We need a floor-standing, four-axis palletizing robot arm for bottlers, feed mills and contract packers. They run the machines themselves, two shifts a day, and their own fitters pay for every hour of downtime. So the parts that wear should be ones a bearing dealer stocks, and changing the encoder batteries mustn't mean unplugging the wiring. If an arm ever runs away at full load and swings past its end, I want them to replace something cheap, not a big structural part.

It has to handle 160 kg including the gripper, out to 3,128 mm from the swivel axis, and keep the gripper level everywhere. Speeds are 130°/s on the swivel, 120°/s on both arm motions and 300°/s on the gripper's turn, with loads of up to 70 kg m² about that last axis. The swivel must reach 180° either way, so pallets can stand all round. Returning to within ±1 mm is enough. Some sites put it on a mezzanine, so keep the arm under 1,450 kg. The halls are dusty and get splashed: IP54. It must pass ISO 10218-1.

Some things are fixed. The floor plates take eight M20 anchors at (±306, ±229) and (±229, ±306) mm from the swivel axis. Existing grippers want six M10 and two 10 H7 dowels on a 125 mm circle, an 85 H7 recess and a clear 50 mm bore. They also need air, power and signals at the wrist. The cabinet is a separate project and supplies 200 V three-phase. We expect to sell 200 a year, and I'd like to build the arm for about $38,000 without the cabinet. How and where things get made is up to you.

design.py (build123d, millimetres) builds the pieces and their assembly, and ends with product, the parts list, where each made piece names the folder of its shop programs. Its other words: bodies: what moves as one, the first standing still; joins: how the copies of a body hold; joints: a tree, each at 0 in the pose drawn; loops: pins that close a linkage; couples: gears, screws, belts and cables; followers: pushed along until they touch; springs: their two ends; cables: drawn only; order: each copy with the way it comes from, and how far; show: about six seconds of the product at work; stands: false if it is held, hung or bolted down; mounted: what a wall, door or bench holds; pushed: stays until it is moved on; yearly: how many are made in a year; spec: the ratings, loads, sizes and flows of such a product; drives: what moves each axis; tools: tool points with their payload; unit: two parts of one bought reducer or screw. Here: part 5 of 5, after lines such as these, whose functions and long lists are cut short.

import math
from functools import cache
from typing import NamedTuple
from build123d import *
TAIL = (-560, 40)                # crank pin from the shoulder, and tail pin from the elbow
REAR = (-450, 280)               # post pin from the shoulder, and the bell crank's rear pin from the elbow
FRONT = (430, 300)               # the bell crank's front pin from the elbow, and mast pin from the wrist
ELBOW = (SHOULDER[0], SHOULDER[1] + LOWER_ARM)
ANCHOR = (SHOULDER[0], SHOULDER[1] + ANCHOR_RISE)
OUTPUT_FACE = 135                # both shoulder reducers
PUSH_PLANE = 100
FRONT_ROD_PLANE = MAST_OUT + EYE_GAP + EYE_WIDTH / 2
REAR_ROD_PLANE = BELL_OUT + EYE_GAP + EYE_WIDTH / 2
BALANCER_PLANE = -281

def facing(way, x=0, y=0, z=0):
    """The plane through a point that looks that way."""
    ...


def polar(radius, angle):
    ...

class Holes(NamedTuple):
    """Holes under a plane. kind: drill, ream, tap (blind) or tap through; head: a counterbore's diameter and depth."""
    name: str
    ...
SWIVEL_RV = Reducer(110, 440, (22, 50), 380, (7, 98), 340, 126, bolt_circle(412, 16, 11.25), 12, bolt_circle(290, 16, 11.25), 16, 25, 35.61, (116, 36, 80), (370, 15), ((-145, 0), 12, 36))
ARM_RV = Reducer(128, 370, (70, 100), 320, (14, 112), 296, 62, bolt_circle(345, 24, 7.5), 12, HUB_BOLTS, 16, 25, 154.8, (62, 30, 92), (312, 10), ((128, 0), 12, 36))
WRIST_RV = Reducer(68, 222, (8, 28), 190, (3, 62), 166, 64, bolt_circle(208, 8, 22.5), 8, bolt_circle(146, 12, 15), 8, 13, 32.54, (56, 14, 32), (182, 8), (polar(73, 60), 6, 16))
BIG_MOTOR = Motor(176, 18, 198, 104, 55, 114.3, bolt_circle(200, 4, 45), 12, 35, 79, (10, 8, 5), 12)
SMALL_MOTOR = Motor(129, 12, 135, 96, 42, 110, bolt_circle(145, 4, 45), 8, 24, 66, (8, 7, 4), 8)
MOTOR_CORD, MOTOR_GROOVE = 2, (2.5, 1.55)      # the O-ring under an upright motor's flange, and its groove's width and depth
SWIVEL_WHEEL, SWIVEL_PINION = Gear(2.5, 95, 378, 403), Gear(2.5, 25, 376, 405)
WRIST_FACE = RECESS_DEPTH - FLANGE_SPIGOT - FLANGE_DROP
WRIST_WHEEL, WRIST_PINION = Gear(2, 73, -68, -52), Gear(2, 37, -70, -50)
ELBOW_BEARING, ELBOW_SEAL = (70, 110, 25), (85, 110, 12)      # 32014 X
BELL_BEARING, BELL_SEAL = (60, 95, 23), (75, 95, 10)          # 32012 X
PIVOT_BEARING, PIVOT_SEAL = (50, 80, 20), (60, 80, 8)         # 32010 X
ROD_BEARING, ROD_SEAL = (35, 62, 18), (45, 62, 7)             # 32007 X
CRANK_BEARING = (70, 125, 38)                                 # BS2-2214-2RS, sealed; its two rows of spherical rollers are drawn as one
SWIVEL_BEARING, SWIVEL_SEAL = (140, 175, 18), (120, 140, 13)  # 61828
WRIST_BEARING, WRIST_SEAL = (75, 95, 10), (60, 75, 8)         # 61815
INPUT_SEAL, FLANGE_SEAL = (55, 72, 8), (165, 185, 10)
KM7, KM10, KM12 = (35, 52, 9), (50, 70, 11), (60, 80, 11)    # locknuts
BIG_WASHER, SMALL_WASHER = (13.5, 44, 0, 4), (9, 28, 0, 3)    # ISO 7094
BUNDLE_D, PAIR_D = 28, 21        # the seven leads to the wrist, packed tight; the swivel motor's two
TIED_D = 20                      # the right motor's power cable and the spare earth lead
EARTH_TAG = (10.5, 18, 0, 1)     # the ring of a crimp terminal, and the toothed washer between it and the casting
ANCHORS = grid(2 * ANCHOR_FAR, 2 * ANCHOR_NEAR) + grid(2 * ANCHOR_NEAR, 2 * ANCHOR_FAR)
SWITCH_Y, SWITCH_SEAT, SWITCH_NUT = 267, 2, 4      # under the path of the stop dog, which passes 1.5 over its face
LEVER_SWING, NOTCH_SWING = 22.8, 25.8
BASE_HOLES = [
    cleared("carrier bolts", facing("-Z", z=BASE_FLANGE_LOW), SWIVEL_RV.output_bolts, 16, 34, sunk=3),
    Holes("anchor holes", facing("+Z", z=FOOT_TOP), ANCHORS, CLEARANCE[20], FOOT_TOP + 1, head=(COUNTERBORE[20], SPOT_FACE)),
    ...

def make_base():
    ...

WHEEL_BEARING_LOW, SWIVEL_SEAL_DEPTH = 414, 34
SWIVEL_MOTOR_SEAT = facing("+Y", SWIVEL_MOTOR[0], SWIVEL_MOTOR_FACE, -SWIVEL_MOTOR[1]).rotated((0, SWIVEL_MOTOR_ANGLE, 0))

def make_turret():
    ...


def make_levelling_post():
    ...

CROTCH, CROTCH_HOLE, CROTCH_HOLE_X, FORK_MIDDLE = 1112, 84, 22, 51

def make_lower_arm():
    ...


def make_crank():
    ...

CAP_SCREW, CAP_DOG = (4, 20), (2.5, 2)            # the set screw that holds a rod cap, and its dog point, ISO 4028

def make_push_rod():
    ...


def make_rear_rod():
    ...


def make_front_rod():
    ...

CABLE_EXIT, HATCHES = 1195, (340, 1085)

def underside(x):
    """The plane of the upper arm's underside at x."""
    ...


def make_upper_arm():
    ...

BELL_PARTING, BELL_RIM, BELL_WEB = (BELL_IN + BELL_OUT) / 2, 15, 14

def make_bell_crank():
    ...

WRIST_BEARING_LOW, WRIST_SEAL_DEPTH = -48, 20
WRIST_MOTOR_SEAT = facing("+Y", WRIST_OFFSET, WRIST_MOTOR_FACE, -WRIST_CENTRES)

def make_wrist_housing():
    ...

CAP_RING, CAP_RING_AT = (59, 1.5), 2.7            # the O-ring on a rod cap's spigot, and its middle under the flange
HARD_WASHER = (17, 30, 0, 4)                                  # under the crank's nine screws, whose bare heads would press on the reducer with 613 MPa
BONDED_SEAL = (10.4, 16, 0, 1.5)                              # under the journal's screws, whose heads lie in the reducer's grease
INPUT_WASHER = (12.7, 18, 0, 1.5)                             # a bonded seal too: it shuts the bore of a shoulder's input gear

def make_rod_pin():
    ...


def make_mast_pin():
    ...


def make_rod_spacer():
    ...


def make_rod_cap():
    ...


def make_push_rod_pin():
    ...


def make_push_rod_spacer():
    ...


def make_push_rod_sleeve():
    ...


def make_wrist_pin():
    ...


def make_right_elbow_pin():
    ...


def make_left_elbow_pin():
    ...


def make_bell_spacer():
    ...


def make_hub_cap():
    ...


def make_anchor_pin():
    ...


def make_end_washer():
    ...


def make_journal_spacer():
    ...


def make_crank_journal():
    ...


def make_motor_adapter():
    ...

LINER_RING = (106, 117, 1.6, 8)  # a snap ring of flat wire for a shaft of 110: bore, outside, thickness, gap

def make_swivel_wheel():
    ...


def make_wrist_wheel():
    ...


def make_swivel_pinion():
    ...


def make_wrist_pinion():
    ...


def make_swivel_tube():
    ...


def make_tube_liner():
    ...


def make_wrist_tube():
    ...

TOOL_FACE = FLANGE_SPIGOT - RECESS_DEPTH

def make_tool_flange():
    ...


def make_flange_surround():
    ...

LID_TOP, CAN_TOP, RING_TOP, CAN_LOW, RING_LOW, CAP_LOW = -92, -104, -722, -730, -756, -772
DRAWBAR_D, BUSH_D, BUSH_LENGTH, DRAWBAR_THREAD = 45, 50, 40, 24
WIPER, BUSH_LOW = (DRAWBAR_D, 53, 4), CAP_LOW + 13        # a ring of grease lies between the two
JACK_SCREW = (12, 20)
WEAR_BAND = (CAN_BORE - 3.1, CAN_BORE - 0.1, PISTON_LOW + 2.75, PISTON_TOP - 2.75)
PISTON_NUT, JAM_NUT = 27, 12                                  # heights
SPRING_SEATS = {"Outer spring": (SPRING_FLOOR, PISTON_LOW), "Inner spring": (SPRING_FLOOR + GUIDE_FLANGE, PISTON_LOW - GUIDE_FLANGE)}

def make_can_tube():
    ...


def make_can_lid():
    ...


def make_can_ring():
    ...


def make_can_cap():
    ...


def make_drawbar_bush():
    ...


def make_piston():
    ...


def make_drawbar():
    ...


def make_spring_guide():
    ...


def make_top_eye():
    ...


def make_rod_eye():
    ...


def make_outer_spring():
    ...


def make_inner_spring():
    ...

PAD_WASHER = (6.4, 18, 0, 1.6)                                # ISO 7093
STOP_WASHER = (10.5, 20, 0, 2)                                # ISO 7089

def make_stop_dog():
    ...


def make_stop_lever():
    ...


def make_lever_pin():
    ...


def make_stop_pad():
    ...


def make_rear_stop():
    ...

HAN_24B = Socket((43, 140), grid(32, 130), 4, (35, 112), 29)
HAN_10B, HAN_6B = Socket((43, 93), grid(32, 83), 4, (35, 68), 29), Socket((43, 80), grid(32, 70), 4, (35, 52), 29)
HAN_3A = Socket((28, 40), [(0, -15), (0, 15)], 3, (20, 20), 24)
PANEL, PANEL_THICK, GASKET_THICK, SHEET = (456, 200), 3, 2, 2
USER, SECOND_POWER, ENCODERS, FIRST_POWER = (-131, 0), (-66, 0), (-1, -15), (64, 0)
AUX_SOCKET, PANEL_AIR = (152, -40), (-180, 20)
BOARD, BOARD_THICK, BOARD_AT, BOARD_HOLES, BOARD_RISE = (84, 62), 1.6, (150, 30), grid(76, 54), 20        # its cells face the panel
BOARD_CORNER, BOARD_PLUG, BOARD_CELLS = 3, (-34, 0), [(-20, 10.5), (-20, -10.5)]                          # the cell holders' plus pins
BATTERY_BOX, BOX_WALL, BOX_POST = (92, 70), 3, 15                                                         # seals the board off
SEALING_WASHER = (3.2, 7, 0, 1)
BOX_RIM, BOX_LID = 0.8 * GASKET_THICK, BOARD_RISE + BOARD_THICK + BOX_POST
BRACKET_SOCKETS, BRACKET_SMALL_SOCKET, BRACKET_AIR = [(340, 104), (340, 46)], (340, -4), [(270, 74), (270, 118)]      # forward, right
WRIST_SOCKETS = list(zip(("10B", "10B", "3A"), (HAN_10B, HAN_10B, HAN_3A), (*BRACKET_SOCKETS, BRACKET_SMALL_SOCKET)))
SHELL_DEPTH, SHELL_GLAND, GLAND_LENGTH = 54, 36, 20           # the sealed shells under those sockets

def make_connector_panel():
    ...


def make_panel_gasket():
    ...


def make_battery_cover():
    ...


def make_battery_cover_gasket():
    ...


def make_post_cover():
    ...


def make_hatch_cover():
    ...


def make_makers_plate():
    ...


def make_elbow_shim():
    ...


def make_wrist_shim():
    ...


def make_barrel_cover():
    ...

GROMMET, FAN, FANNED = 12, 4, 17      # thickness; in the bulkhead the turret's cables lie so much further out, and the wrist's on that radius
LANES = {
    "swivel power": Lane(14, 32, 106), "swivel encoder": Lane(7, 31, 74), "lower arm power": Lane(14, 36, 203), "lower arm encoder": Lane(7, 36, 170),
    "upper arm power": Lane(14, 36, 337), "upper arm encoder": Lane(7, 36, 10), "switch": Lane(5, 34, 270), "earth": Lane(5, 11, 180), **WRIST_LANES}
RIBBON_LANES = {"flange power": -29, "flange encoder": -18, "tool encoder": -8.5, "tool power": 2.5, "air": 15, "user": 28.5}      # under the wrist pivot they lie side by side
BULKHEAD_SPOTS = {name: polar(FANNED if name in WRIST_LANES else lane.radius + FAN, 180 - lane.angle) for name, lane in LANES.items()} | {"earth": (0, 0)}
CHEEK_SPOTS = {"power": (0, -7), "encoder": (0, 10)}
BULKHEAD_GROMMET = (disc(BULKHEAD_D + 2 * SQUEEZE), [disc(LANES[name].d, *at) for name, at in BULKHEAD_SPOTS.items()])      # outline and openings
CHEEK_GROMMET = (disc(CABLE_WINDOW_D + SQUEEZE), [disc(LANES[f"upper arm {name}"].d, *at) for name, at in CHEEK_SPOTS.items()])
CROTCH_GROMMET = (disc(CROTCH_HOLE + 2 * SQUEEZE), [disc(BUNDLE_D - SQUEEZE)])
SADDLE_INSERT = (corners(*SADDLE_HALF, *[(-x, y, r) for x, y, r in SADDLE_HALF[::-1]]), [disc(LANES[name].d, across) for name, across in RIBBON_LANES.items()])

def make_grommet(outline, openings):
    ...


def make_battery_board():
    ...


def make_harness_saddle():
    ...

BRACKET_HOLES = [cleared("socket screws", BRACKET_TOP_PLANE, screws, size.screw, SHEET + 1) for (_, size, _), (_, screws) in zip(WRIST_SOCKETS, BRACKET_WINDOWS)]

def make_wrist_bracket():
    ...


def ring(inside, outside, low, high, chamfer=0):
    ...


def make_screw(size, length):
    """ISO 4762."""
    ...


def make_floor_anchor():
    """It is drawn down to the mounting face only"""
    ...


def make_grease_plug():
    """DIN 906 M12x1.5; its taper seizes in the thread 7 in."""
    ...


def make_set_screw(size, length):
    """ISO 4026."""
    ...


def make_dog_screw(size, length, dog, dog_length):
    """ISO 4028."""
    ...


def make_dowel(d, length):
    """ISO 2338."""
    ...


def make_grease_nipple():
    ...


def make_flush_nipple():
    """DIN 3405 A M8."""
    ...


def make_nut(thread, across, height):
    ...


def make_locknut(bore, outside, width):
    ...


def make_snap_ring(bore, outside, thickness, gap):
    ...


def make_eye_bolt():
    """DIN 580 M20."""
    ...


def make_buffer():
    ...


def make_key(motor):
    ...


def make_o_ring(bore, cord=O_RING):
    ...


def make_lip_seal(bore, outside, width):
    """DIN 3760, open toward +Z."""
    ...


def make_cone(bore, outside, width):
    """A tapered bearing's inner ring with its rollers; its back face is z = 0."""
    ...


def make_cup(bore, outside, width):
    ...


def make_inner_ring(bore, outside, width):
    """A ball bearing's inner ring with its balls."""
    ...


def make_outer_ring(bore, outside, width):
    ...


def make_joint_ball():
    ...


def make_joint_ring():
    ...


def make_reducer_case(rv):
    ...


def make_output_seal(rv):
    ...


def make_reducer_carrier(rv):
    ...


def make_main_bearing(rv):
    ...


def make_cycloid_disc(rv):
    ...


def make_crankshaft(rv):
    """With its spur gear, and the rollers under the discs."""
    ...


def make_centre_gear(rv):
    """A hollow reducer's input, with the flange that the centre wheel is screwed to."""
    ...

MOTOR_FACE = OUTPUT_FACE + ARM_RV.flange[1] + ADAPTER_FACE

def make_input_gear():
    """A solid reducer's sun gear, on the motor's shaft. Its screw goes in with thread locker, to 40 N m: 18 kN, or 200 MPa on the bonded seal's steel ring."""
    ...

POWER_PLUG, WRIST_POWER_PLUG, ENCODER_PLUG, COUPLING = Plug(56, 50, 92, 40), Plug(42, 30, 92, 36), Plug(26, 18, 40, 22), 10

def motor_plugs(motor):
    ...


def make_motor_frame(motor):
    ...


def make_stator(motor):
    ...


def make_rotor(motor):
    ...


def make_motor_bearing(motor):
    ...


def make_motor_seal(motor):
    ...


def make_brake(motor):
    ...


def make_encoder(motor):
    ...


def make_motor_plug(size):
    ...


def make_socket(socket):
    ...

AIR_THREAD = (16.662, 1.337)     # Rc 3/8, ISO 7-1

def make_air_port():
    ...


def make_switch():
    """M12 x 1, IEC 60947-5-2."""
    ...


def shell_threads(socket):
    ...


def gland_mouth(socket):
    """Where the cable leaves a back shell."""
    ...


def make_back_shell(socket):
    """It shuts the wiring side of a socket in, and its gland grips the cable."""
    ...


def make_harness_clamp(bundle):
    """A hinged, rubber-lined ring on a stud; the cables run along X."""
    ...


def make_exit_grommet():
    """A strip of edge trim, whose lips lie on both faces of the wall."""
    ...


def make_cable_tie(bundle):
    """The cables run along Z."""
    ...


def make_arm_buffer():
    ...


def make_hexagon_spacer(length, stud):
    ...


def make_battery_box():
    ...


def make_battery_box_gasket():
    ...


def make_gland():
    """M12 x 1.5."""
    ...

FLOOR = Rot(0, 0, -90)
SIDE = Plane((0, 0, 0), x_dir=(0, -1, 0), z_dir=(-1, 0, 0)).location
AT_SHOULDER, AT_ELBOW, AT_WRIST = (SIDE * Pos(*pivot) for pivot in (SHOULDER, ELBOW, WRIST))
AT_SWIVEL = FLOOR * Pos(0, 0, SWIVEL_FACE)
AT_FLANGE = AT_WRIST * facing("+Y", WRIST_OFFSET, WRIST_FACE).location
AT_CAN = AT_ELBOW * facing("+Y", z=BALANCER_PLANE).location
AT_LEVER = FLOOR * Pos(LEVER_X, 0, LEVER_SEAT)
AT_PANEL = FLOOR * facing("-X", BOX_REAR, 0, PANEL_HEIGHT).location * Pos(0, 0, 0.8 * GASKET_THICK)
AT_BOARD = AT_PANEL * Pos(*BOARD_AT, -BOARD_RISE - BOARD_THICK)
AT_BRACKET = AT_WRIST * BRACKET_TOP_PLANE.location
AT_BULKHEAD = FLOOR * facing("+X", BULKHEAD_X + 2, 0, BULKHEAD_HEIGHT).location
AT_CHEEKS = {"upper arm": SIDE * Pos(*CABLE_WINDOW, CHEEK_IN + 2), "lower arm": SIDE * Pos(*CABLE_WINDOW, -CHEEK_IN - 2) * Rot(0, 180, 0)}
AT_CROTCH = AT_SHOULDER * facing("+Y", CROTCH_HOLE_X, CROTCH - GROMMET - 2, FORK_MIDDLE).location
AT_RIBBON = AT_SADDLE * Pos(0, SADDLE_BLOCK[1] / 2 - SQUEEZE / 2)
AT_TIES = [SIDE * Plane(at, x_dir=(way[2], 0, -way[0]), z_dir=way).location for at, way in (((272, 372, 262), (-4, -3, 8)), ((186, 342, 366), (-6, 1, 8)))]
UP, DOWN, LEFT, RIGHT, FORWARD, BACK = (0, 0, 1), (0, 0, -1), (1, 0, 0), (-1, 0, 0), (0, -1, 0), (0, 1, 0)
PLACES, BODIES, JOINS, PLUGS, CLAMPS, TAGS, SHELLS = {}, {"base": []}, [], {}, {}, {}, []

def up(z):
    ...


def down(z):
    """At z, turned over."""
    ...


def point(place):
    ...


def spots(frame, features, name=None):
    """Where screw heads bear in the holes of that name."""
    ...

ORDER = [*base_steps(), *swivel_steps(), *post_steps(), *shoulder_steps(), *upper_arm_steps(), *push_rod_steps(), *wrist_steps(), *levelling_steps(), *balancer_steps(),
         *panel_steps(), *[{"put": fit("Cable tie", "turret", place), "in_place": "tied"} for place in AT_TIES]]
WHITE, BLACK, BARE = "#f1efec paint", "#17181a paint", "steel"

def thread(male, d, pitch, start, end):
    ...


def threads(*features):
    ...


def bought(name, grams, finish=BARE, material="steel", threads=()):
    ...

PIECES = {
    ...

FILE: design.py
    "Buffer": bought("rubber buffer 24x24 with M8 stud", 25, "black rubber", "rubber NR", [thread(True, 8, 1.25, 0, -16)]),
    "Reference switch": bought("inductive proximity switch M12x1, 24 V, range 4", 25, "nickel", "brass", [thread(True, 12, 1, SWITCH_NUT + 0.5, -28)]),
    "Lock nut M12": bought("lock nut M12x1", 4, "nickel", "brass", [thread(False, 12, 1, 0, SWITCH_NUT)]),
    "Power plug": bought("keyed right-angle plug, shell 32, 4 poles of 120 A and 2 of 13 A", 380, BLACK, "aluminium", [thread(False, POWER_PLUG.thread, 1.5, 0, COUPLING)]),
    "Wrist power plug": bought("keyed right-angle plug, 7 poles, 46 A", 190, BLACK, "aluminium", [thread(False, WRIST_POWER_PLUG.thread, 1.5, 0, COUPLING)]),
    "Encoder plug": bought("keyed right-angle plug, 10 poles, 5 A", 50, BLACK, "aluminium", [thread(False, ENCODER_PLUG.thread, 1.5, 0, COUPLING)]),
    **{f"Socket {size}": bought(f"bulkhead socket Han {size} with insert", grams, "#aeb3b8 paint", "aluminium") for size, grams in (("24B", 380), ("10B", 220), ("6B", 170), ("3A", 50))},
    **{f"Back shell {name}": bought(f"surface housing, size {name}, with cable gland, IP65", grams, "#58595b paint", "aluminium", threads(shell_threads(size)))
       for name, size, grams in (("10B", HAN_10B, 240), ("3A", HAN_3A, 70))},
    "Air port": bought("bulkhead union Rc 3/8 for 10 mm tube", 60, "nickel", "brass", [thread(True, 20, 1.5, 0, -12), thread(False, *AIR_THREAD, 18, 6)]),
    "Air port nut": bought("lock nut M20x1.5", 12, "nickel", "brass", [thread(False, 20, 1.5, 0, 6)]),
    **{name: bought(f"hexagon spacer M3x{length}, male and female", length // 4, "nickel", "brass", [thread(True, 3, 0.5, 0, -stud), thread(False, 3, 0.5, length, length - 6)])
       for name, length, stud in (("Board post", BOARD_RISE, PANEL_THICK), ("Box post", BOX_POST, 6))},
    "Battery box": bought("die-cast enclosure 92x70x39, IP65", 135, "aluminium", "aluminium",
                          threads(Holes("gland", facing("+Z", z=BOX_LID + BOX_WALL), [BOARD_PLUG], 12, BOX_WALL, "tap through", pitch=1.5))),
    "Battery box gasket": bought("flat gasket 92x70x2", 3, "black rubber", "rubber NBR"), "Gland": {"bought": "GLAND M12"},
    "Sealing washer": bought("sealing washer 3.2x7x1", 0.1, "black rubber", "rubber NBR")}


def copies(name, piece):
    return [place * piece for place in PLACES[name]]


if __name__ == "__main__":
    assembly = Compound(children=[
        *copies("Base", make_base()),  # Base
        *copies("Eye bolt", make_eye_bolt()),  # Eye bolt
        *copies("Buffer", make_buffer()),  # Buffer
        *copies("Stop lever", make_stop_lever()),  # Stop lever
        *copies("Lever pin", make_lever_pin()),  # Lever pin
        *copies("Reference switch", make_switch()),  # Reference switch
        *copies("Lock nut M12", make_nut(12, 17, SWITCH_NUT)),  # Lock nut M12
        *copies("Bulkhead grommet", make_grommet(*BULKHEAD_GROMMET)),  # Bulkhead grommet
        *copies("Earth tag", ring(*EARTH_TAG)),  # Earth tag
        *copies("Toothed washer", ring(*EARTH_TAG)),  # Toothed washer
        *copies("Screw M10x12", make_screw(10, 12)),  # Screw M10x12
        *copies("Barrel cover", make_barrel_cover()),  # Barrel cover
        *copies("Screw M5x16", make_screw(5, 16)),  # Screw M5x16
        *copies("Swivel reducer case", make_reducer_case(SWIVEL_RV)),  # Swivel reducer case
        *copies("Swivel reducer carrier", make_reducer_carrier(SWIVEL_RV)),  # Swivel reducer carrier
        *copies("Swivel output seal", make_output_seal(SWIVEL_RV)),  # Swivel output seal
        *copies("Swivel main bearing", make_main_bearing(SWIVEL_RV)),  # Swivel main bearing
        *copies("Swivel cycloid disc", make_cycloid_disc(SWIVEL_RV)),  # Swivel cycloid disc
        *copies("Swivel crankshaft", make_crankshaft(SWIVEL_RV)),  # Swivel crankshaft
        *copies("Swivel centre gear", make_centre_gear(SWIVEL_RV)),  # Swivel centre gear
        *copies("O-ring 375", make_o_ring(375)),  # O-ring 375
        *copies("Swivel wheel", make_swivel_wheel()),  # Swivel wheel
        *copies("Screw M8x25", make_screw(8, 25)),  # Screw M8x25
        *copies("Swivel wheel bearing inner ring", make_inner_ring(*SWIVEL_BEARING)),  # Swivel wheel bearing inner ring
        *copies("Swivel wheel bearing outer ring", make_outer_ring(*SWIVEL_BEARING)),  # Swivel wheel bearing outer ring
        *copies("Swivel tube", make_swivel_tube()),  # Swivel tube
        *copies("O-ring 121", make_o_ring(121)),  # O-ring 121
        *copies("Turret", make_turret()),  # Turret
        *copies("Swivel seal", make_lip_seal(*SWIVEL_SEAL)),  # Swivel seal
        *copies("Screw M12x50", make_screw(12, 50)),  # Screw M12x50
        *copies("Screw M6x20", make_screw(6, 20)),  # Screw M6x20
        *copies("Stop dog", make_stop_dog()),  # Stop dog
        *copies("Screw M16x80", make_screw(16, 80)),  # Screw M16x80
        *copies("Screw M16x55", make_screw(16, 55)),  # Screw M16x55
        *copies("Grease plug", make_grease_plug()),  # Grease plug
        *copies("Tube liner", make_tube_liner()),  # Tube liner
        *copies("Liner ring", make_snap_ring(*LINER_RING)),  # Liner ring
        *copies("Arm buffer", make_arm_buffer()),  # Arm buffer
        *copies("Rear stop", make_rear_stop()),  # Rear stop
        *copies("Stop washer", ring(*STOP_WASHER)),  # Stop washer
        *copies("Harness clamp", make_harness_clamp(BUNDLE_D)),  # Harness clamp
        *copies("Motor cable clamp", make_harness_clamp(PAIR_D)),  # Motor cable clamp
        *copies("Cheek grommet", make_grommet(*CHEEK_GROMMET)),  # Cheek grommet
        *copies("Makers plate", make_makers_plate()),  # Makers plate
        *copies("Main motor frame", make_motor_frame(BIG_MOTOR)),  # Main motor frame
        *copies("Main motor stator", make_stator(BIG_MOTOR)),  # Main motor stator
        *copies("Main motor rotor", make_rotor(BIG_MOTOR)),  # Main motor rotor
        *copies("Main motor bearing", make_motor_bearing(BIG_MOTOR)),  # Main motor bearing
        *copies("Main motor seal", make_motor_seal(BIG_MOTOR)),  # Main motor seal
        *copies("Main motor brake", make_brake(BIG_MOTOR)),  # Main motor brake
        *copies("Motor O-ring 120", make_o_ring(120, MOTOR_CORD)),  # Motor O-ring 120
        *copies("Main motor encoder", make_encoder(BIG_MOTOR)),  # Main motor encoder
        *copies("Main motor key", make_key(BIG_MOTOR)),  # Main motor key
        *copies("Swivel pinion", make_swivel_pinion()),  # Swivel pinion
        *copies("Pinion washer 12", ring(*BIG_WASHER)),  # Pinion washer 12
        *copies("Screw M12x60", make_screw(12, 60)),  # Screw M12x60
        *copies("Screw M12x40", make_screw(12, 40)),  # Screw M12x40
        *copies("Power plug", make_motor_plug(POWER_PLUG)),  # Power plug
        *copies("Encoder plug", make_motor_plug(ENCODER_PLUG)),  # Encoder plug
        *copies("Stop pad", make_stop_pad()),  # Stop pad
        *copies("Pad washer", ring(*PAD_WASHER)),  # Pad washer
        *copies("Dowel 12", make_dowel(*ARM_RV.dowel[1:])),  # Dowel 12
        *copies("Levelling post", make_levelling_post()),  # Levelling post
        *copies("Screw M16x60", make_screw(16, 60)),  # Screw M16x60
        *copies("Post cover", make_post_cover()),  # Post cover
        *copies("Screw M5x10", make_screw(5, 10)),  # Screw M5x10
        *copies("Arm reducer case", make_reducer_case(ARM_RV)),  # Arm reducer case
        *copies("Arm reducer carrier", make_reducer_carrier(ARM_RV)),  # Arm reducer carrier
        *copies("Arm output seal", make_output_seal(ARM_RV)),  # Arm output seal
        *copies("Arm main bearing", make_main_bearing(ARM_RV)),  # Arm main bearing
        *copies("Arm cycloid disc", make_cycloid_disc(ARM_RV)),  # Arm cycloid disc
        *copies("Arm crankshaft", make_crankshaft(ARM_RV)),  # Arm crankshaft
        *copies("O-ring 315", make_o_ring(315)),  # O-ring 315
        *copies("O-ring 223", make_o_ring(223)),  # O-ring 223
        *copies("Right adapter", make_motor_adapter()),  # Right adapter
        *copies("Input seal", make_lip_seal(*INPUT_SEAL)),  # Input seal
        *copies("Screw M12x80", make_screw(12, 80)),  # Screw M12x80
        *copies("Crank", make_crank()),  # Crank
        *copies("Lower arm", make_lower_arm()),  # Lower arm
        *copies("Painted screw M16x55", make_screw(16, 55)),  # Painted screw M16x55
        *copies("Blanking screw", make_set_screw(10, 10)),  # Blanking screw
        *copies("Crotch grommet", make_grommet(*CROTCH_GROMMET)),  # Crotch grommet
        *copies("Crank journal", make_crank_journal()),  # Crank journal
        *copies("Crank bearing inner ring", make_inner_ring(*CRANK_BEARING)),  # Crank bearing inner ring
        *copies("Crank bearing outer ring", make_outer_ring(*CRANK_BEARING)),  # Crank bearing outer ring
        *copies("Journal spacer", make_journal_spacer()),  # Journal spacer
        *copies("Bonded seal", ring(*BONDED_SEAL)),  # Bonded seal
        *copies("Screw M10x55", make_screw(10, 55)),  # Screw M10x55
        *copies("Hard washer", ring(*HARD_WASHER)),  # Hard washer
        *copies("Screw M16x140", make_screw(16, 140)),  # Screw M16x140
        *copies("Left adapter", make_motor_adapter()),  # Left adapter
        *copies("Painted screw M12x80", make_screw(12, 80)),  # Painted screw M12x80
        *copies("Input gear", make_input_gear()),  # Input gear
        *copies("Input washer", ring(*INPUT_WASHER)),  # Input washer
        *copies("Screw M12x35", make_screw(12, 35)),  # Screw M12x35
        *copies("Upper arm", make_upper_arm()),  # Upper arm
        *copies("Elbow bearing cone", make_cone(*ELBOW_BEARING)),  # Elbow bearing cone
        *copies("Elbow bearing cup", make_cup(*ELBOW_BEARING)),  # Elbow bearing cup
        *copies("Elbow seal", make_lip_seal(*ELBOW_SEAL)),  # Elbow seal
        *copies("Pivot bearing cone", make_cone(*PIVOT_BEARING)),  # Pivot bearing cone
        *copies("Pivot bearing cup", make_cup(*PIVOT_BEARING)),  # Pivot bearing cup
        *copies("Pivot seal", make_lip_seal(*PIVOT_SEAL)),  # Pivot seal
        *copies("Hatch cover", make_hatch_cover()),  # Hatch cover
        *copies("Nut M10", make_nut(10, 16, 8.4)),  # Nut M10
        *copies("Screw M10x16", make_screw(10, 16)),  # Screw M10x16
        *copies("Flush nipple", make_flush_nipple()),  # Flush nipple
        *copies("Exit grommet", make_exit_grommet()),  # Exit grommet
        *copies("Saddle insert", make_grommet(*SADDLE_INSERT)),  # Saddle insert
        *copies("Harness saddle", make_harness_saddle()),  # Harness saddle
        *copies("Screw M6x16", make_screw(6, 16)),  # Screw M6x16
        *copies("Left elbow pin", make_left_elbow_pin()),  # Left elbow pin
        *copies("Painted screw M10x30", make_screw(10, 30)),  # Painted screw M10x30
        *copies("Right elbow pin", make_right_elbow_pin()),  # Right elbow pin
        *copies("Painted screw M10x25", make_screw(10, 25)),  # Painted screw M10x25
        *copies("Elbow shim", make_elbow_shim()),  # Elbow shim
        *copies("Push rod", make_push_rod()),  # Push rod
        *copies("Push rod spacer", make_push_rod_spacer()),  # Push rod spacer
        *copies("Push rod pin", make_push_rod_pin()),  # Push rod pin
        *copies("Painted screw M8x30", make_screw(8, 30)),  # Painted screw M8x30
        *copies("Push rod sleeve", make_push_rod_sleeve()),  # Push rod sleeve
        *copies("Locknut KM10", make_locknut(*KM10)),  # Locknut KM10
        *copies("Grease nipple", make_grease_nipple()),  # Grease nipple
        *copies("Wrist reducer case", make_reducer_case(WRIST_RV)),  # Wrist reducer case
        *copies("Wrist reducer carrier", make_reducer_carrier(WRIST_RV)),  # Wrist reducer carrier
        *copies("Wrist output seal", make_output_seal(WRIST_RV)),  # Wrist output seal
        *copies("Wrist main bearing", make_main_bearing(WRIST_RV)),  # Wrist main bearing
        *copies("Wrist cycloid disc", make_cycloid_disc(WRIST_RV)),  # Wrist cycloid disc
        *copies("Wrist crankshaft", make_crankshaft(WRIST_RV)),  # Wrist crankshaft
        *copies("Wrist centre gear", make_centre_gear(WRIST_RV)),  # Wrist centre gear
        *copies("O-ring 185", make_o_ring(185)),  # O-ring 185
        *copies("Dowel 6", make_dowel(*WRIST_RV.dowel[1:])),  # Dowel 6
        *copies("Wrist wheel", make_wrist_wheel()),  # Wrist wheel
        *copies("Wrist wheel bearing inner ring", make_inner_ring(*WRIST_BEARING)),  # Wrist wheel bearing inner ring
        *copies("Wrist wheel bearing outer ring", make_outer_ring(*WRIST_BEARING)),  # Wrist wheel bearing outer ring
        *copies("Wrist tube", make_wrist_tube()),  # Wrist tube
        *copies("O-ring 59", make_o_ring(59)),  # O-ring 59
        *copies("Flange surround", make_flange_surround()),  # Flange surround
        *copies("Flange seal", make_lip_seal(*FLANGE_SEAL)),  # Flange seal
        *copies("Wrist motor frame", make_motor_frame(SMALL_MOTOR)),  # Wrist motor frame
        *copies("Wrist motor stator", make_stator(SMALL_MOTOR)),  # Wrist motor stator
        *copies("Wrist motor rotor", make_rotor(SMALL_MOTOR)),  # Wrist motor rotor
        *copies("Wrist motor bearing", make_motor_bearing(SMALL_MOTOR)),  # Wrist motor bearing
        *copies("Wrist motor seal", make_motor_seal(SMALL_MOTOR)),  # Wrist motor seal
        *copies("Wrist motor brake", make_brake(SMALL_MOTOR)),  # Wrist motor brake
        *copies("Motor O-ring 116", make_o_ring(116, MOTOR_CORD)),  # Motor O-ring 116
        *copies("Wrist motor encoder", make_encoder(SMALL_MOTOR)),  # Wrist motor encoder
        *copies("Wrist motor key", make_key(SMALL_MOTOR)),  # Wrist motor key
        *copies("Wrist pinion", make_wrist_pinion()),  # Wrist pinion
        *copies("Pinion washer 8", ring(*SMALL_WASHER)),  # Pinion washer 8
        *copies("Wrist bracket", make_wrist_bracket()),  # Wrist bracket
        *copies("Socket 6B", make_socket(HAN_6B)),  # Socket 6B
        *copies("Screw M4x10", make_screw(4, 10)),  # Screw M4x10
        *copies("Socket 3A", make_socket(HAN_3A)),  # Socket 3A
        *copies("Screw M3x16", make_screw(3, 16)),  # Screw M3x16
        *copies("Screw M4x16", make_screw(4, 16)),  # Screw M4x16
        *copies("Back shell 10B", make_back_shell(HAN_10B)),  # Back shell 10B
        *copies("Back shell 3A", make_back_shell(HAN_3A)),  # Back shell 3A
        *copies("Wrist power plug", make_motor_plug(WRIST_POWER_PLUG)),  # Wrist power plug
        *copies("Air port", make_air_port()),  # Air port
        *copies("Air port nut", make_nut(20, 24, 6)),  # Air port nut
        *copies("Wrist housing", make_wrist_housing()),  # Wrist housing
        *copies("Wrist seal", make_lip_seal(*WRIST_SEAL)),  # Wrist seal
        *copies("Painted screw M8x45", make_screw(8, 45)),  # Painted screw M8x45
        *copies("Tool flange", make_tool_flange()),  # Tool flange
        *copies("Screw M8x30", make_screw(8, 30)),  # Screw M8x30
        *copies("Wrist pin", make_wrist_pin()),  # Wrist pin
        *copies("Wrist shim", make_wrist_shim()),  # Wrist shim
        *copies("Painted screw M8x25", make_screw(8, 25)),  # Painted screw M8x25
        *copies("Mast pin", make_mast_pin()),  # Mast pin
        *copies("Front rod", make_front_rod()),  # Front rod
        *copies("Rod bearing cone", make_cone(*ROD_BEARING)),  # Rod bearing cone
        *copies("Rod bearing cup", make_cup(*ROD_BEARING)),  # Rod bearing cup
        *copies("Rod spacer", make_rod_spacer()),  # Rod spacer
        *copies("Rod seal", make_lip_seal(*ROD_SEAL)),  # Rod seal
        *copies("Bell crank", make_bell_crank()),  # Bell crank
        *copies("Bell bearing cone", make_cone(*BELL_BEARING)),  # Bell bearing cone
        *copies("Bell bearing cup", make_cup(*BELL_BEARING)),  # Bell bearing cup
        *copies("Bell spacer", make_bell_spacer()),  # Bell spacer
        *copies("Bell seal", make_lip_seal(*BELL_SEAL)),  # Bell seal
        *copies("Rod pin", make_rod_pin()),  # Rod pin
        *copies("Locknut KM12", make_locknut(*KM12)),  # Locknut KM12
        *copies("Hub cap", make_hub_cap()),  # Hub cap
        *copies("Painted screw M6x20", make_screw(6, 20)),  # Painted screw M6x20
        *copies("Locknut KM7", make_locknut(*KM7)),  # Locknut KM7
        *copies("Rod cap", make_rod_cap()),  # Rod cap
        *copies("Cap O-ring", make_o_ring(*CAP_RING)),  # Cap O-ring
        *copies("Cap set screw", make_dog_screw(*CAP_SCREW, *CAP_DOG)),  # Cap set screw
        *copies("Rear rod", make_rear_rod()),  # Rear rod
        *copies("Anchor pin", make_anchor_pin()),  # Anchor pin
        *copies("Drawbar", make_drawbar()),  # Drawbar
        *copies("Piston", make_piston()),  # Piston
        *copies("Piston nut", make_nut(DRAWBAR_THREAD, 36, PISTON_NUT)),  # Piston nut
        *copies("Spring guide", make_spring_guide()),  # Spring guide
        *copies("Wear band", ring(*WEAR_BAND)),  # Wear band
        *copies("Wiper", make_lip_seal(*WIPER)),  # Wiper
        *copies("Jam nut", make_nut(DRAWBAR_THREAD, 36, JAM_NUT)),  # Jam nut
        *copies("Can cap", make_can_cap()),  # Can cap
        *copies("Drawbar bush", make_drawbar_bush()),  # Drawbar bush
        *copies("Can tube", make_can_tube()),  # Can tube
        *copies("Can lid", make_can_lid()),  # Can lid
        *copies("Jack screw", make_set_screw(*JACK_SCREW)),  # Jack screw
        *copies("Can ring", make_can_ring()),  # Can ring
        *copies("Top eye", make_top_eye()),  # Top eye
        *copies("Joint ball", make_joint_ball()),  # Joint ball
        *copies("Joint ring", make_joint_ring()),  # Joint ring
        *copies("Outer spring", make_outer_spring()),  # Outer spring
        *copies("Inner spring", make_inner_spring()),  # Inner spring
        *copies("Rod eye", make_rod_eye()),  # Rod eye
        *copies("End washer", make_end_washer()),  # End washer
        *copies("Painted screw M12x30", make_screw(12, 30)),  # Painted screw M12x30
        *copies("Connector panel", make_connector_panel()),  # Connector panel
        *copies("Socket 10B", make_socket(HAN_10B)),  # Socket 10B
        *copies("Socket 24B", make_socket(HAN_24B)),  # Socket 24B
        *copies("Board post", make_hexagon_spacer(BOARD_RISE, PANEL_THICK)),  # Board post
        *copies("Battery board", make_battery_board()),  # Battery board
        *copies("Box post", make_hexagon_spacer(BOX_POST, 6)),  # Box post
        *copies("Battery box gasket", make_battery_box_gasket()),  # Battery box gasket
        *copies("Battery box", make_battery_box()),  # Battery box
        *copies("Sealing washer", ring(*SEALING_WASHER)),  # Sealing washer
        *copies("Screw M3x8", make_screw(3, 8)),  # Screw M3x8
        *copies("Gland", make_gland()),  # Gland
        *copies("Panel gasket", make_panel_gasket()),  # Panel gasket
        *copies("Battery cover gasket", make_battery_cover_gasket()),  # Battery cover gasket
        *copies("Battery cover", make_battery_cover()),  # Battery cover
        *copies("Screw M4x8", make_screw(4, 8)),  # Screw M4x8
        *copies("Floor anchor", make_floor_anchor()),  # Floor anchor
        *copies("Cable tie", make_cable_tie(TIED_D)),  # Cable tie
    ])


def hinge(name, on, moves, place, axis=LEFT, **more):
    return {"name": name, "type": "hinge", "on": on, "moves": moves, "at": point(place), "axis": list(axis), **more}


def loop(a, b, place):
    return {"between": [a, b], "at": point(place), "axis": list(LEFT)}


def drive(joint, motor, number, rated, peak, speed):
    return {"joint": joint, "by": [f"{motor} stator-{number}", f"{motor} rotor-{number}"], "rated": rated, "peak": peak, "speed": speed, "brake": True}

# The cabinet is left out. It holds the amplifiers, the brake supply and the two-channel stop circuit, which opens the motor contactors and drops the brakes.
# Rail 200 V three-phase, from the amplifiers: 33 A rated and 85 A peak to each main motor (4 x 6 mm2), 12 A rated and 30 A peak to the wrist motor (4 x 1.5 mm2),
#   from the two 46-way power sockets (Han 46 EE, 16 A a contact) through each motor's power cable to its power plug. A main motor's phase is spliced
#   to six contacts (96 A) and the wrist motor's to two (32 A): with the brakes, 40 contacts of the first socket and 28 of the second.
# Earth: the green and yellow cores earth the motors' frames, and with them turret and wrist. The base has the site's earth screw, and each arm a lead of its own.
# Rail 24 V, 5 A, from the brake supply: 1.1 A to each main brake and 0.8 A to the wrist brake, on a screened pair in the same power cables.
# Rail 5 V, 1 A, from the servo board: 0.15 A to each absolute encoder, with its serial pair and the motor's thermistor, from the 42-way encoder socket.
# Rail 3.6 V, from the battery board: 0.2 mA keeps the four encoders' turn counts, through the battery lead to the encoder socket.
# Rail 24 V, 2 A, from the cabinet's inputs and outputs: the swivel's reference switch on the auxiliary socket, and the gripper on the user cable.
# The gripper's own servo has a power and an encoder cable; its air, 6 bar, goes by one hose.
# Behind the panel each cable lies in a bow, so that the panel comes 100 off the base with its wiring on. The bulkhead's grommet shuts the connector box and takes the cables' pull.
# From there they have 700 to twist in, up to the turret's two clamps and the cheeks' grommets.
# Under the lower arm's foot the bundle hangs in a loop of 325 between two clamps, and bends at R 47 or more from -45 to 100 degrees.
# It crosses the elbow on its axis, and runs straight between the clamps on the upper arm's two hatches.
# From the saddle to the wrist's clamp it hangs in a loop of 285, which swings through the forked nose without touching it and bends at R 50 or more.
SERVICE_R, SERVICE_X = 50, -368
SERVICE_LOOPS = {      # the crown of each bow: right, up
    "swivel power": (-80, 145), "swivel encoder": (-110, 120), "lower arm power": (-90, 110), "lower arm encoder": (70, 70), "upper arm power": (105, 40), "upper arm encoder": (115, 65),
    "flange power": (80, 120), "flange encoder": (-120, 105), "user": (25, 35), "tool power": (-30, 135), "tool encoder": (-35, 90), "air": (-65, 40), "switch": (15, 160), "earth": (70, 105)}


def spot(body, forward, height, right):
    return body, Vector(-right, -forward, height), None


def passing(body, place, *heights):
    """Stations on a straight run along a place's axis."""
    return [(body, (place * up(z)).position, Plane(place).z_dir) for z in heights]


def over_underside(x, height, right=0):
    return "upper arm", (AT_ELBOW * underside(x).location * Pos(0, right, -height)).position, None


def steered(stations):
    """Gives each station that has no way of its own the one between its neighbours."""
    ends = [at for _, at, _ in stations]
    return [(body, at, ((at - before).normalized() + (after - at).normalized()).normalized() if way is None else way)
            for (body, at, way), before, after in zip(stations, ends[:1] + ends, ends[1:] + ends[-1:])]


def s_bend(start, end):
    """Stations on two arcs and the straight between them, from one point to another; it looks forward at both."""
    forward, run = Vector(FORWARD), end - start
    ahead = run.dot(forward)
    aside = run - forward * ahead
    angle = math.atan2(aside.length - 2 * SERVICE_R, ahead) + math.asin(2 * SERVICE_R / math.hypot(ahead, aside.length - 2 * SERVICE_R))
    arc = [((forward * math.sin(a) + aside.normalized() * (1 - math.cos(a))) * SERVICE_R, forward * math.cos(a) + aside.normalized() * math.sin(a)) for a in (angle / 2, angle)]
    return [("base", start + reach, way) for reach, way in arc] + [("base", end - reach, way) for reach, way in arc[::-1]]


PEDESTAL_ROUTE = [spot("base", -130, 108, 0), spot("base", -34, 142, 0), *passing("base", FLOOR, 240), *passing("turret", FLOOR, 450)]      # forward, up, right
SHOULDER_LOOP = [spot("turret", 244, 486, -24), spot("turret", 302, 504, -32), spot("turret", 327, 556, -40), spot("turret", 314, 622, -50)]
ARM_ROUTE = [
    spot("turret", 16, 498, -3), spot("turret", 66, 516, -9), *passing("turret", CLAMPS["turret"], -10, 10), *SHOULDER_LOOP,
    *passing("lower arm", CLAMPS["lower arm"], -10, 10), spot("lower arm", 316, 860, -32), spot("lower arm", 345, 1350, 10), spot("lower arm", 330, 1660, 46),
    *passing("lower arm", AT_CROTCH, 0, GROMMET), spot("lower arm", ELBOW[0] - 12, ELBOW[1], FORK_MIDDLE),
    spot("upper arm", 296, 2050, FORK_MIDDLE), spot("upper arm", 400, 2112, FORK_MIDDLE), *passing("upper arm", CLAMPS["rear hatch"], -10, 10),
    *passing("upper arm", CLAMPS["front hatch"], -10, 10)]
RIBBON_ROUTE = [*passing("upper arm", AT_RIBBON * Pos(0, -36), -110), *passing("upper arm", AT_RIBBON, -GROMMET / 2 - 12, GROMMET / 2)]
WRIST_LOOP = [(body, (AT_WRIST * Pos(x, y, FORK_MIDDLE)).position, Vector(0, -polar(1, angle)[0], polar(1, angle)[1]))
              for body, x, y, angle in (("upper arm", -38, -83, -22), ("upper arm", 8, -94, 0), ("wrist", 76, -50, 55))]


def beside(route, across, out):
    """Stations so far to the right of a route, and so far out on its upper or rear side."""
    rights = [(Vector(RIGHT) - way * way.dot(Vector(RIGHT))).normalized() for _, _, way in route]
    return [(body, at + right * across + right.cross(way) * out, way) for (body, at, way), right in zip(route, rights)]


def in_lane(name, start, route):
    """A cable's stations, from its socket through its bow and the bulkhead, and on along the route of the harness's middle."""
    grommet = passing("base", AT_BULKHEAD * Pos(*BULKHEAD_SPOTS[name]), -6, GROMMET + 6)
    right, height = SERVICE_LOOPS[name]
    _, crown, _ = spot("base", SERVICE_X, height, right)
    return [*s_bend(start[1].position, crown), ("base", crown, Vector(FORWARD)), *s_bend(crown, grommet[0][1]), *grommet,
            *beside(steered([*passing("base", AT_BULKHEAD, 0), *route])[1:], *polar(*LANES[name][1:]))]


def to_wrist(name, start):
    """In the loop the ribbon gathers toward the wrist's round clamp."""
    return (in_lane(name, start, [*PEDESTAL_ROUTE, *ARM_ROUTE]) + beside(RIBBON_ROUTE, RIBBON_LANES[name], 0) + beside(WRIST_LOOP, 0.85 * RIBBON_LANES[name], 0)
            + beside(passing("wrist", CLAMPS["wrist"], -10, 10), *polar(*LANES[name][1:])))


def cable(d, start, stations, end, finish="black rubber"):
    """start and end: a body, and a terminal that looks the way the cable leaves it."""
    stations = steered([*passing(*start, 0), *stations, (end[0], end[1].position, -Plane(end[1]).z_dir)])
    return {"d": d, "finish": finish, "through": [[body, [round(c, 1) for c in at], [round(c, 3) for c in way]] for body, at, way in stations]}


def behind_panel(at, x=0, y=0, depth=14):
    return "base", AT_PANEL * Pos(at[0] + x, at[1] + y) * down(PANEL_THICK - depth)


def tag(body, name, angle):
    """The barrel of an earth tag, which points that way and is bent up."""
    return body, TAGS[name] * Rot(0, 0, angle) * Plane((EARTH_TAG[1] / 2, 0, 3), z_dir=(3, 0, 2)).location


def tied(d, side):
    """Stations at the top (side 1) or the bottom (-1) of the two cable ties."""
    return [station for tie in AT_TIES for station in passing("turret", tie * Pos(0, side * (TIED_D - d) / 2), 0)]


def to_motor(axis, kind, start, *points):
    """points: forward, up, right; to a shoulder motor, the first three lie between the cheeks, and to the swivel's the first lies before the clamp."""
    name, k = f"{axis} {kind}", ("power", "encoder").index(kind)
    body, motor, route = ("wrist", SMALL_MOTOR, to_wrist(name, start)) if axis == "flange" else ("turret", BIG_MOTOR, in_lane(name, start, PEDESTAL_ROUTE))
    plug, stations = motor_plugs(motor)[k], [spot(body, *p) for p in points]
    if axis in AT_CHEEKS:
        stations[3:3] = passing(body, AT_CHEEKS[axis] * Pos(*CHEEK_SPOTS[kind]), -4, GROMMET + 4)
    elif axis == "swivel":
        stations[1:1] = beside(passing(body, CLAMPS[axis], -10, 10), (k - 0.5) * (PAIR_D - LANES[name].d), 0)
    if name == "upper arm power":
        stations[5:5] = tied(LANES[name].d, 1)
    return cable(LANES[name].d, start, route + stations, (body, PLUGS[axis][k] * facing("+Y", 0, plug.reach, plug.height).location))


def to_bracket(name, start, stations, end, finish="black rubber"):
    return cable(LANES[name].d, start, to_wrist(name, start) + stations, ("wrist", end), finish)


def to_socket(name, start, k, *points):
    """Through a back shell's gland to the socket's insert."""
    size = WRIST_SOCKETS[k][1]
    gland, wall = SHELLS[k] * gland_mouth(size).location * down(0), (size.flange[1] - size.window[1]) / 2
    return to_bracket(name, start, [*[spot("wrist", *p) for p in points], *passing("wrist", gland, 0, GLAND_LENGTH + wall)], SHELLS[k] * Pos(0, -5, 14 - SHEET) * Rot(-15, 0, 0))


SWITCH_PINS, EARTH_PIN = behind_panel(AUX_SOCKET, 18), behind_panel(SECOND_POWER, y=-6)
SPARE_END, LUG_SLEEVE = SIDE * Plane((378, 236, 300), z_dir=(-2, 2, 1)).location, 24
CABLES = [
    to_motor("swivel", "power", behind_panel(FIRST_POWER, y=30), (-72, 503, 2), (-226, 540, -22)),
    to_motor("swivel", "encoder", behind_panel(ENCODERS, -8, 24), (-68, 502, 15), (-186, 548, 22), (-140, 668, 30), (-118, 722, -22)),
    to_motor("lower arm", "power", behind_panel(FIRST_POWER, y=-30), (56, 508, -52), (200, 474, -78), (300, 418, -104), (280, 404, -250), (130, 430, -330), (84, 530, -450)),
    to_motor("lower arm", "encoder", behind_panel(ENCODERS, -8, -24), (40, 524, -58), (200, 492, -84), (300, 436, -112), (270, 426, -250), (120, 470, -350), (130, 590, -510)),
    to_motor("upper arm", "power", behind_panel(SECOND_POWER, y=-30), (56, 508, 50), (200, 472, 78), (300, 418, 104), (156, 390, 450), (178, 478, 476)),
    to_motor("upper arm", "encoder", behind_panel(ENCODERS, 8, -24), (40, 524, 58), (200, 490, 86), (300, 436, 112), (284, 402, 256), (256, 408, 328), (326, 480, 430), (368, 560, 520)),
    to_motor("flange", "power", behind_panel(SECOND_POWER, y=20), (1862, 1954, 12), (1846, 1960, -28), (1790, 1966, -66)),
    to_motor("flange", "encoder", behind_panel(ENCODERS, 8, 24), (1858, 1986, 36), (1838, 2070, 6), (1810, 2104, -40)),
    to_socket("user", behind_panel(USER), 0, (1876, 1962, 86)),
    to_socket("tool power", behind_panel(AUX_SOCKET, -10), 1),
    to_socket("tool encoder", behind_panel(AUX_SOCKET, 6), 2, (1890, 1952, 14)),
    to_bracket("air", behind_panel(PANEL_AIR, depth=22), [spot("wrist", 1890, 1946, 68)], AT_BRACKET * Pos(BRACKET_AIR[0][0], -BRACKET_AIR[0][1]) * down(-22), "blue plastic"),
    cable(LANES["switch"].d, SWITCH_PINS, in_lane("switch", SWITCH_PINS, []) + [spot("base", *p) for p in ((-150, 76, -30), (-60, 120, -150), (-22, 164, -224))],
          ("base", spots(FLOOR, BASE_HOLES, "switch")[0] * down(-34))),
    cable(LANES["earth"].d, EARTH_PIN, in_lane("earth", EARTH_PIN, [*PEDESTAL_ROUTE, *ARM_ROUTE])
          + [over_underside(CABLE_EXIT + x, height, right) for x, height, right in ((-40, 28, -26), (-12, 4, -29), (-4, -14, -54), (-4, 8, -84))], tag("upper arm", "upper arm", 90), "green plastic"),
    cable(LANES["earth"].d, tag("turret", "turret", 0), [spot("turret", *p) for p in ((204, 504, 20), (168, 572, 30), (150, 648, 16), (186, 668, -50))], tag("lower arm", "lower arm", 180), "green plastic"),
    cable(6, tag("turret", "cheek", -70), [*tied(6, -1), *[spot("turret", *p) for p in ((184, 334, 404), (222, 324, 404), (300, 296, 348))]], ("turret", SPARE_END * up(LUG_SLEEVE))),      # spare earth lead
    cable(8, ("turret", SPARE_END * down(LUG_SLEEVE)), [], ("turret", SPARE_END), "white plastic"),
    cable(4, ("base", AT_BOARD * Pos(*BOARD_PLUG) * down(-7)), [*passing("base", PLACES["Gland"][0], 22, 30), *[spot("base", *p) for p in ((-392, 152, 94), (-416, 128, 52), (-446, 122, 18))]],
          behind_panel(ENCODERS, 8, 10))]

product = {
    "name": "Four-axis palletizing robot, 160 kg",
    "yearly": 200,
    "pieces": PIECES,
    "bodies": BODIES,
    "joins": JOINS,
    "joints": [
        hinge("swivel", "base", "turret", AT_SWIVEL, UP, range=[-180, 180]),
        hinge("lower arm", "turret", "lower arm", AT_SHOULDER, range=[-45, 100], after={"upper arm": 22.5}),
        hinge("upper arm", "turret", "crank", AT_SHOULDER * up(OUTPUT_FACE), range=[-15, 125], after={"lower arm": 60}),
        hinge("flange", "wrist", "flange", AT_FLANGE, UP, range=[-360, 360]),
        hinge("elbow", "lower arm", "upper arm", AT_ELBOW * up(FORK_MIDDLE)),
        hinge("push rod", "crank", "push rod", AT_SHOULDER * Pos(*TAIL, PUSH_PLANE)),
        hinge("bell crank", "lower arm", "bell crank", AT_ELBOW * up(BELL_PARTING)),
        hinge("rear rod", "turret", "rear rod", AT_SHOULDER * Pos(*REAR, REAR_ROD_PLANE)),
        hinge("wrist", "upper arm", "wrist", AT_WRIST * up(FORK_MIDDLE)),
        hinge("front rod", "bell crank", "front rod", AT_ELBOW * Pos(*FRONT, FRONT_ROD_PLANE)),
        hinge("balancer", "lower arm", "can", AT_CAN),
        {"name": "drawbar", "type": "slide", "on": "can", "moves": "drawbar", "at": point(AT_CAN * up(CAP_LOW)), "axis": list(DOWN), "range": [0, 349]},
        hinge("stop lever", "base", "stop lever", AT_LEVER, UP, range=[-LEVER_SWING, LEVER_SWING]),
        hinge("swivel wheel", "turret", "swivel wheel", FLOOR * up(WHEEL_BEARING_LOW), UP),
        hinge("swivel rotor", "turret", "swivel rotor", SIDE * SWIVEL_MOTOR_SEAT.location, UP),
        hinge("lower arm rotor", "turret", "lower arm rotor", AT_SHOULDER * up(-MOTOR_FACE)),
        hinge("crank rotor", "turret", "crank rotor", AT_SHOULDER * up(MOTOR_FACE)),
        hinge("wrist wheel", "wrist", "wrist wheel", AT_FLANGE * up(WRIST_BEARING_LOW - WRIST_FACE), UP),
        hinge("wrist rotor", "wrist", "wrist rotor", AT_WRIST * WRIST_MOTOR_SEAT.location, UP)],
    "loops": [
        loop("push rod", "upper arm", AT_ELBOW * Pos(*TAIL, PUSH_PLANE)), loop("rear rod", "bell crank", AT_ELBOW * Pos(*REAR, REAR_ROD_PLANE)),
        loop("front rod", "wrist", AT_WRIST * Pos(*FRONT, FRONT_ROD_PLANE)), loop("drawbar", "turret", SIDE * Pos(*ANCHOR, BALANCER_PLANE))],
    "couples": [
        {"follows": "swivel wheel", "drive": "swivel", "ratio": -SWIVEL_RV.ratio, "between": ["Swivel centre gear-1", "Swivel crankshaft-1"], "unit": True},
        {"follows": "swivel rotor", "drive": "swivel wheel", "ratio": -SWIVEL_WHEEL.teeth / SWIVEL_PINION.teeth, "between": ["Swivel pinion-1", "Swivel wheel-1"]},
        {"follows": "crank rotor", "drive": "upper arm", "ratio": ARM_RV.ratio, "between": ["Input gear-1", "Arm crankshaft-4"], "unit": True},
        {"follows": "lower arm rotor", "drive": "lower arm", "ratio": ARM_RV.ratio, "between": ["Input gear-2", "Arm crankshaft-1"], "unit": True},
        {"follows": "wrist wheel", "drive": "flange", "ratio": WRIST_RV.ratio, "between": ["Wrist centre gear-1", "Wrist crankshaft-1"], "unit": True},
        {"follows": "wrist rotor", "drive": "wrist wheel", "ratio": -WRIST_WHEEL.teeth / WRIST_PINION.teeth, "between": ["Wrist pinion-1", "Wrist wheel-1"]}],
    "followers": [{"joint": "stop lever", "between": ["Stop lever-1", "Stop dog-1"], "pushed": True}],
    "springs": [{"copy": f"{name}-1", "from": ["can", point(AT_CAN * up(low))], "to": ["drawbar", point(AT_CAN * up(high))]} for name, (low, high) in SPRING_SEATS.items()],
    "drives": [drive("swivel", "Main motor", 1, 3000, 7800, 130), drive("upper arm", "Main motor", 2, 3470, 8900, 120),
               drive("lower arm", "Main motor", 3, 3470, 8900, 120), drive("flange", "Wrist motor", 1, 490, 1225, 300)],
    "tools": [{"on": "Tool flange-1", "at": point(AT_FLANGE * up(TOOL_FACE)), "payload_kg": 160}],
    "cables": CABLES,
    "order": ORDER,
    "show": [
        {"move": {"lower arm": 40, "upper arm": 55}, "seconds": 1},
        {"move": {"lower arm": 5, "upper arm": 10}, "seconds": 1},
        {"move": {"swivel": 100, "flange": -190}, "seconds": 1.2},
        {"move": {"lower arm": 62, "upper arm": 40}, "seconds": 1},
        {"move": {"lower arm": -20, "upper arm": -10, "swivel": -85, "flange": 180}, "seconds": 1.8},
        {"move": {"lower arm": 0, "upper arm": 0, "swivel": 0, "flange": 0}, "seconds": 1}],
    "stands": False,
    "mounted": ["Base-1", *[f"Floor anchor-{k + 1}" for k in range(len(ANCHORS))]],
    "spec": {"grams": 1250000, "ip": 54}}
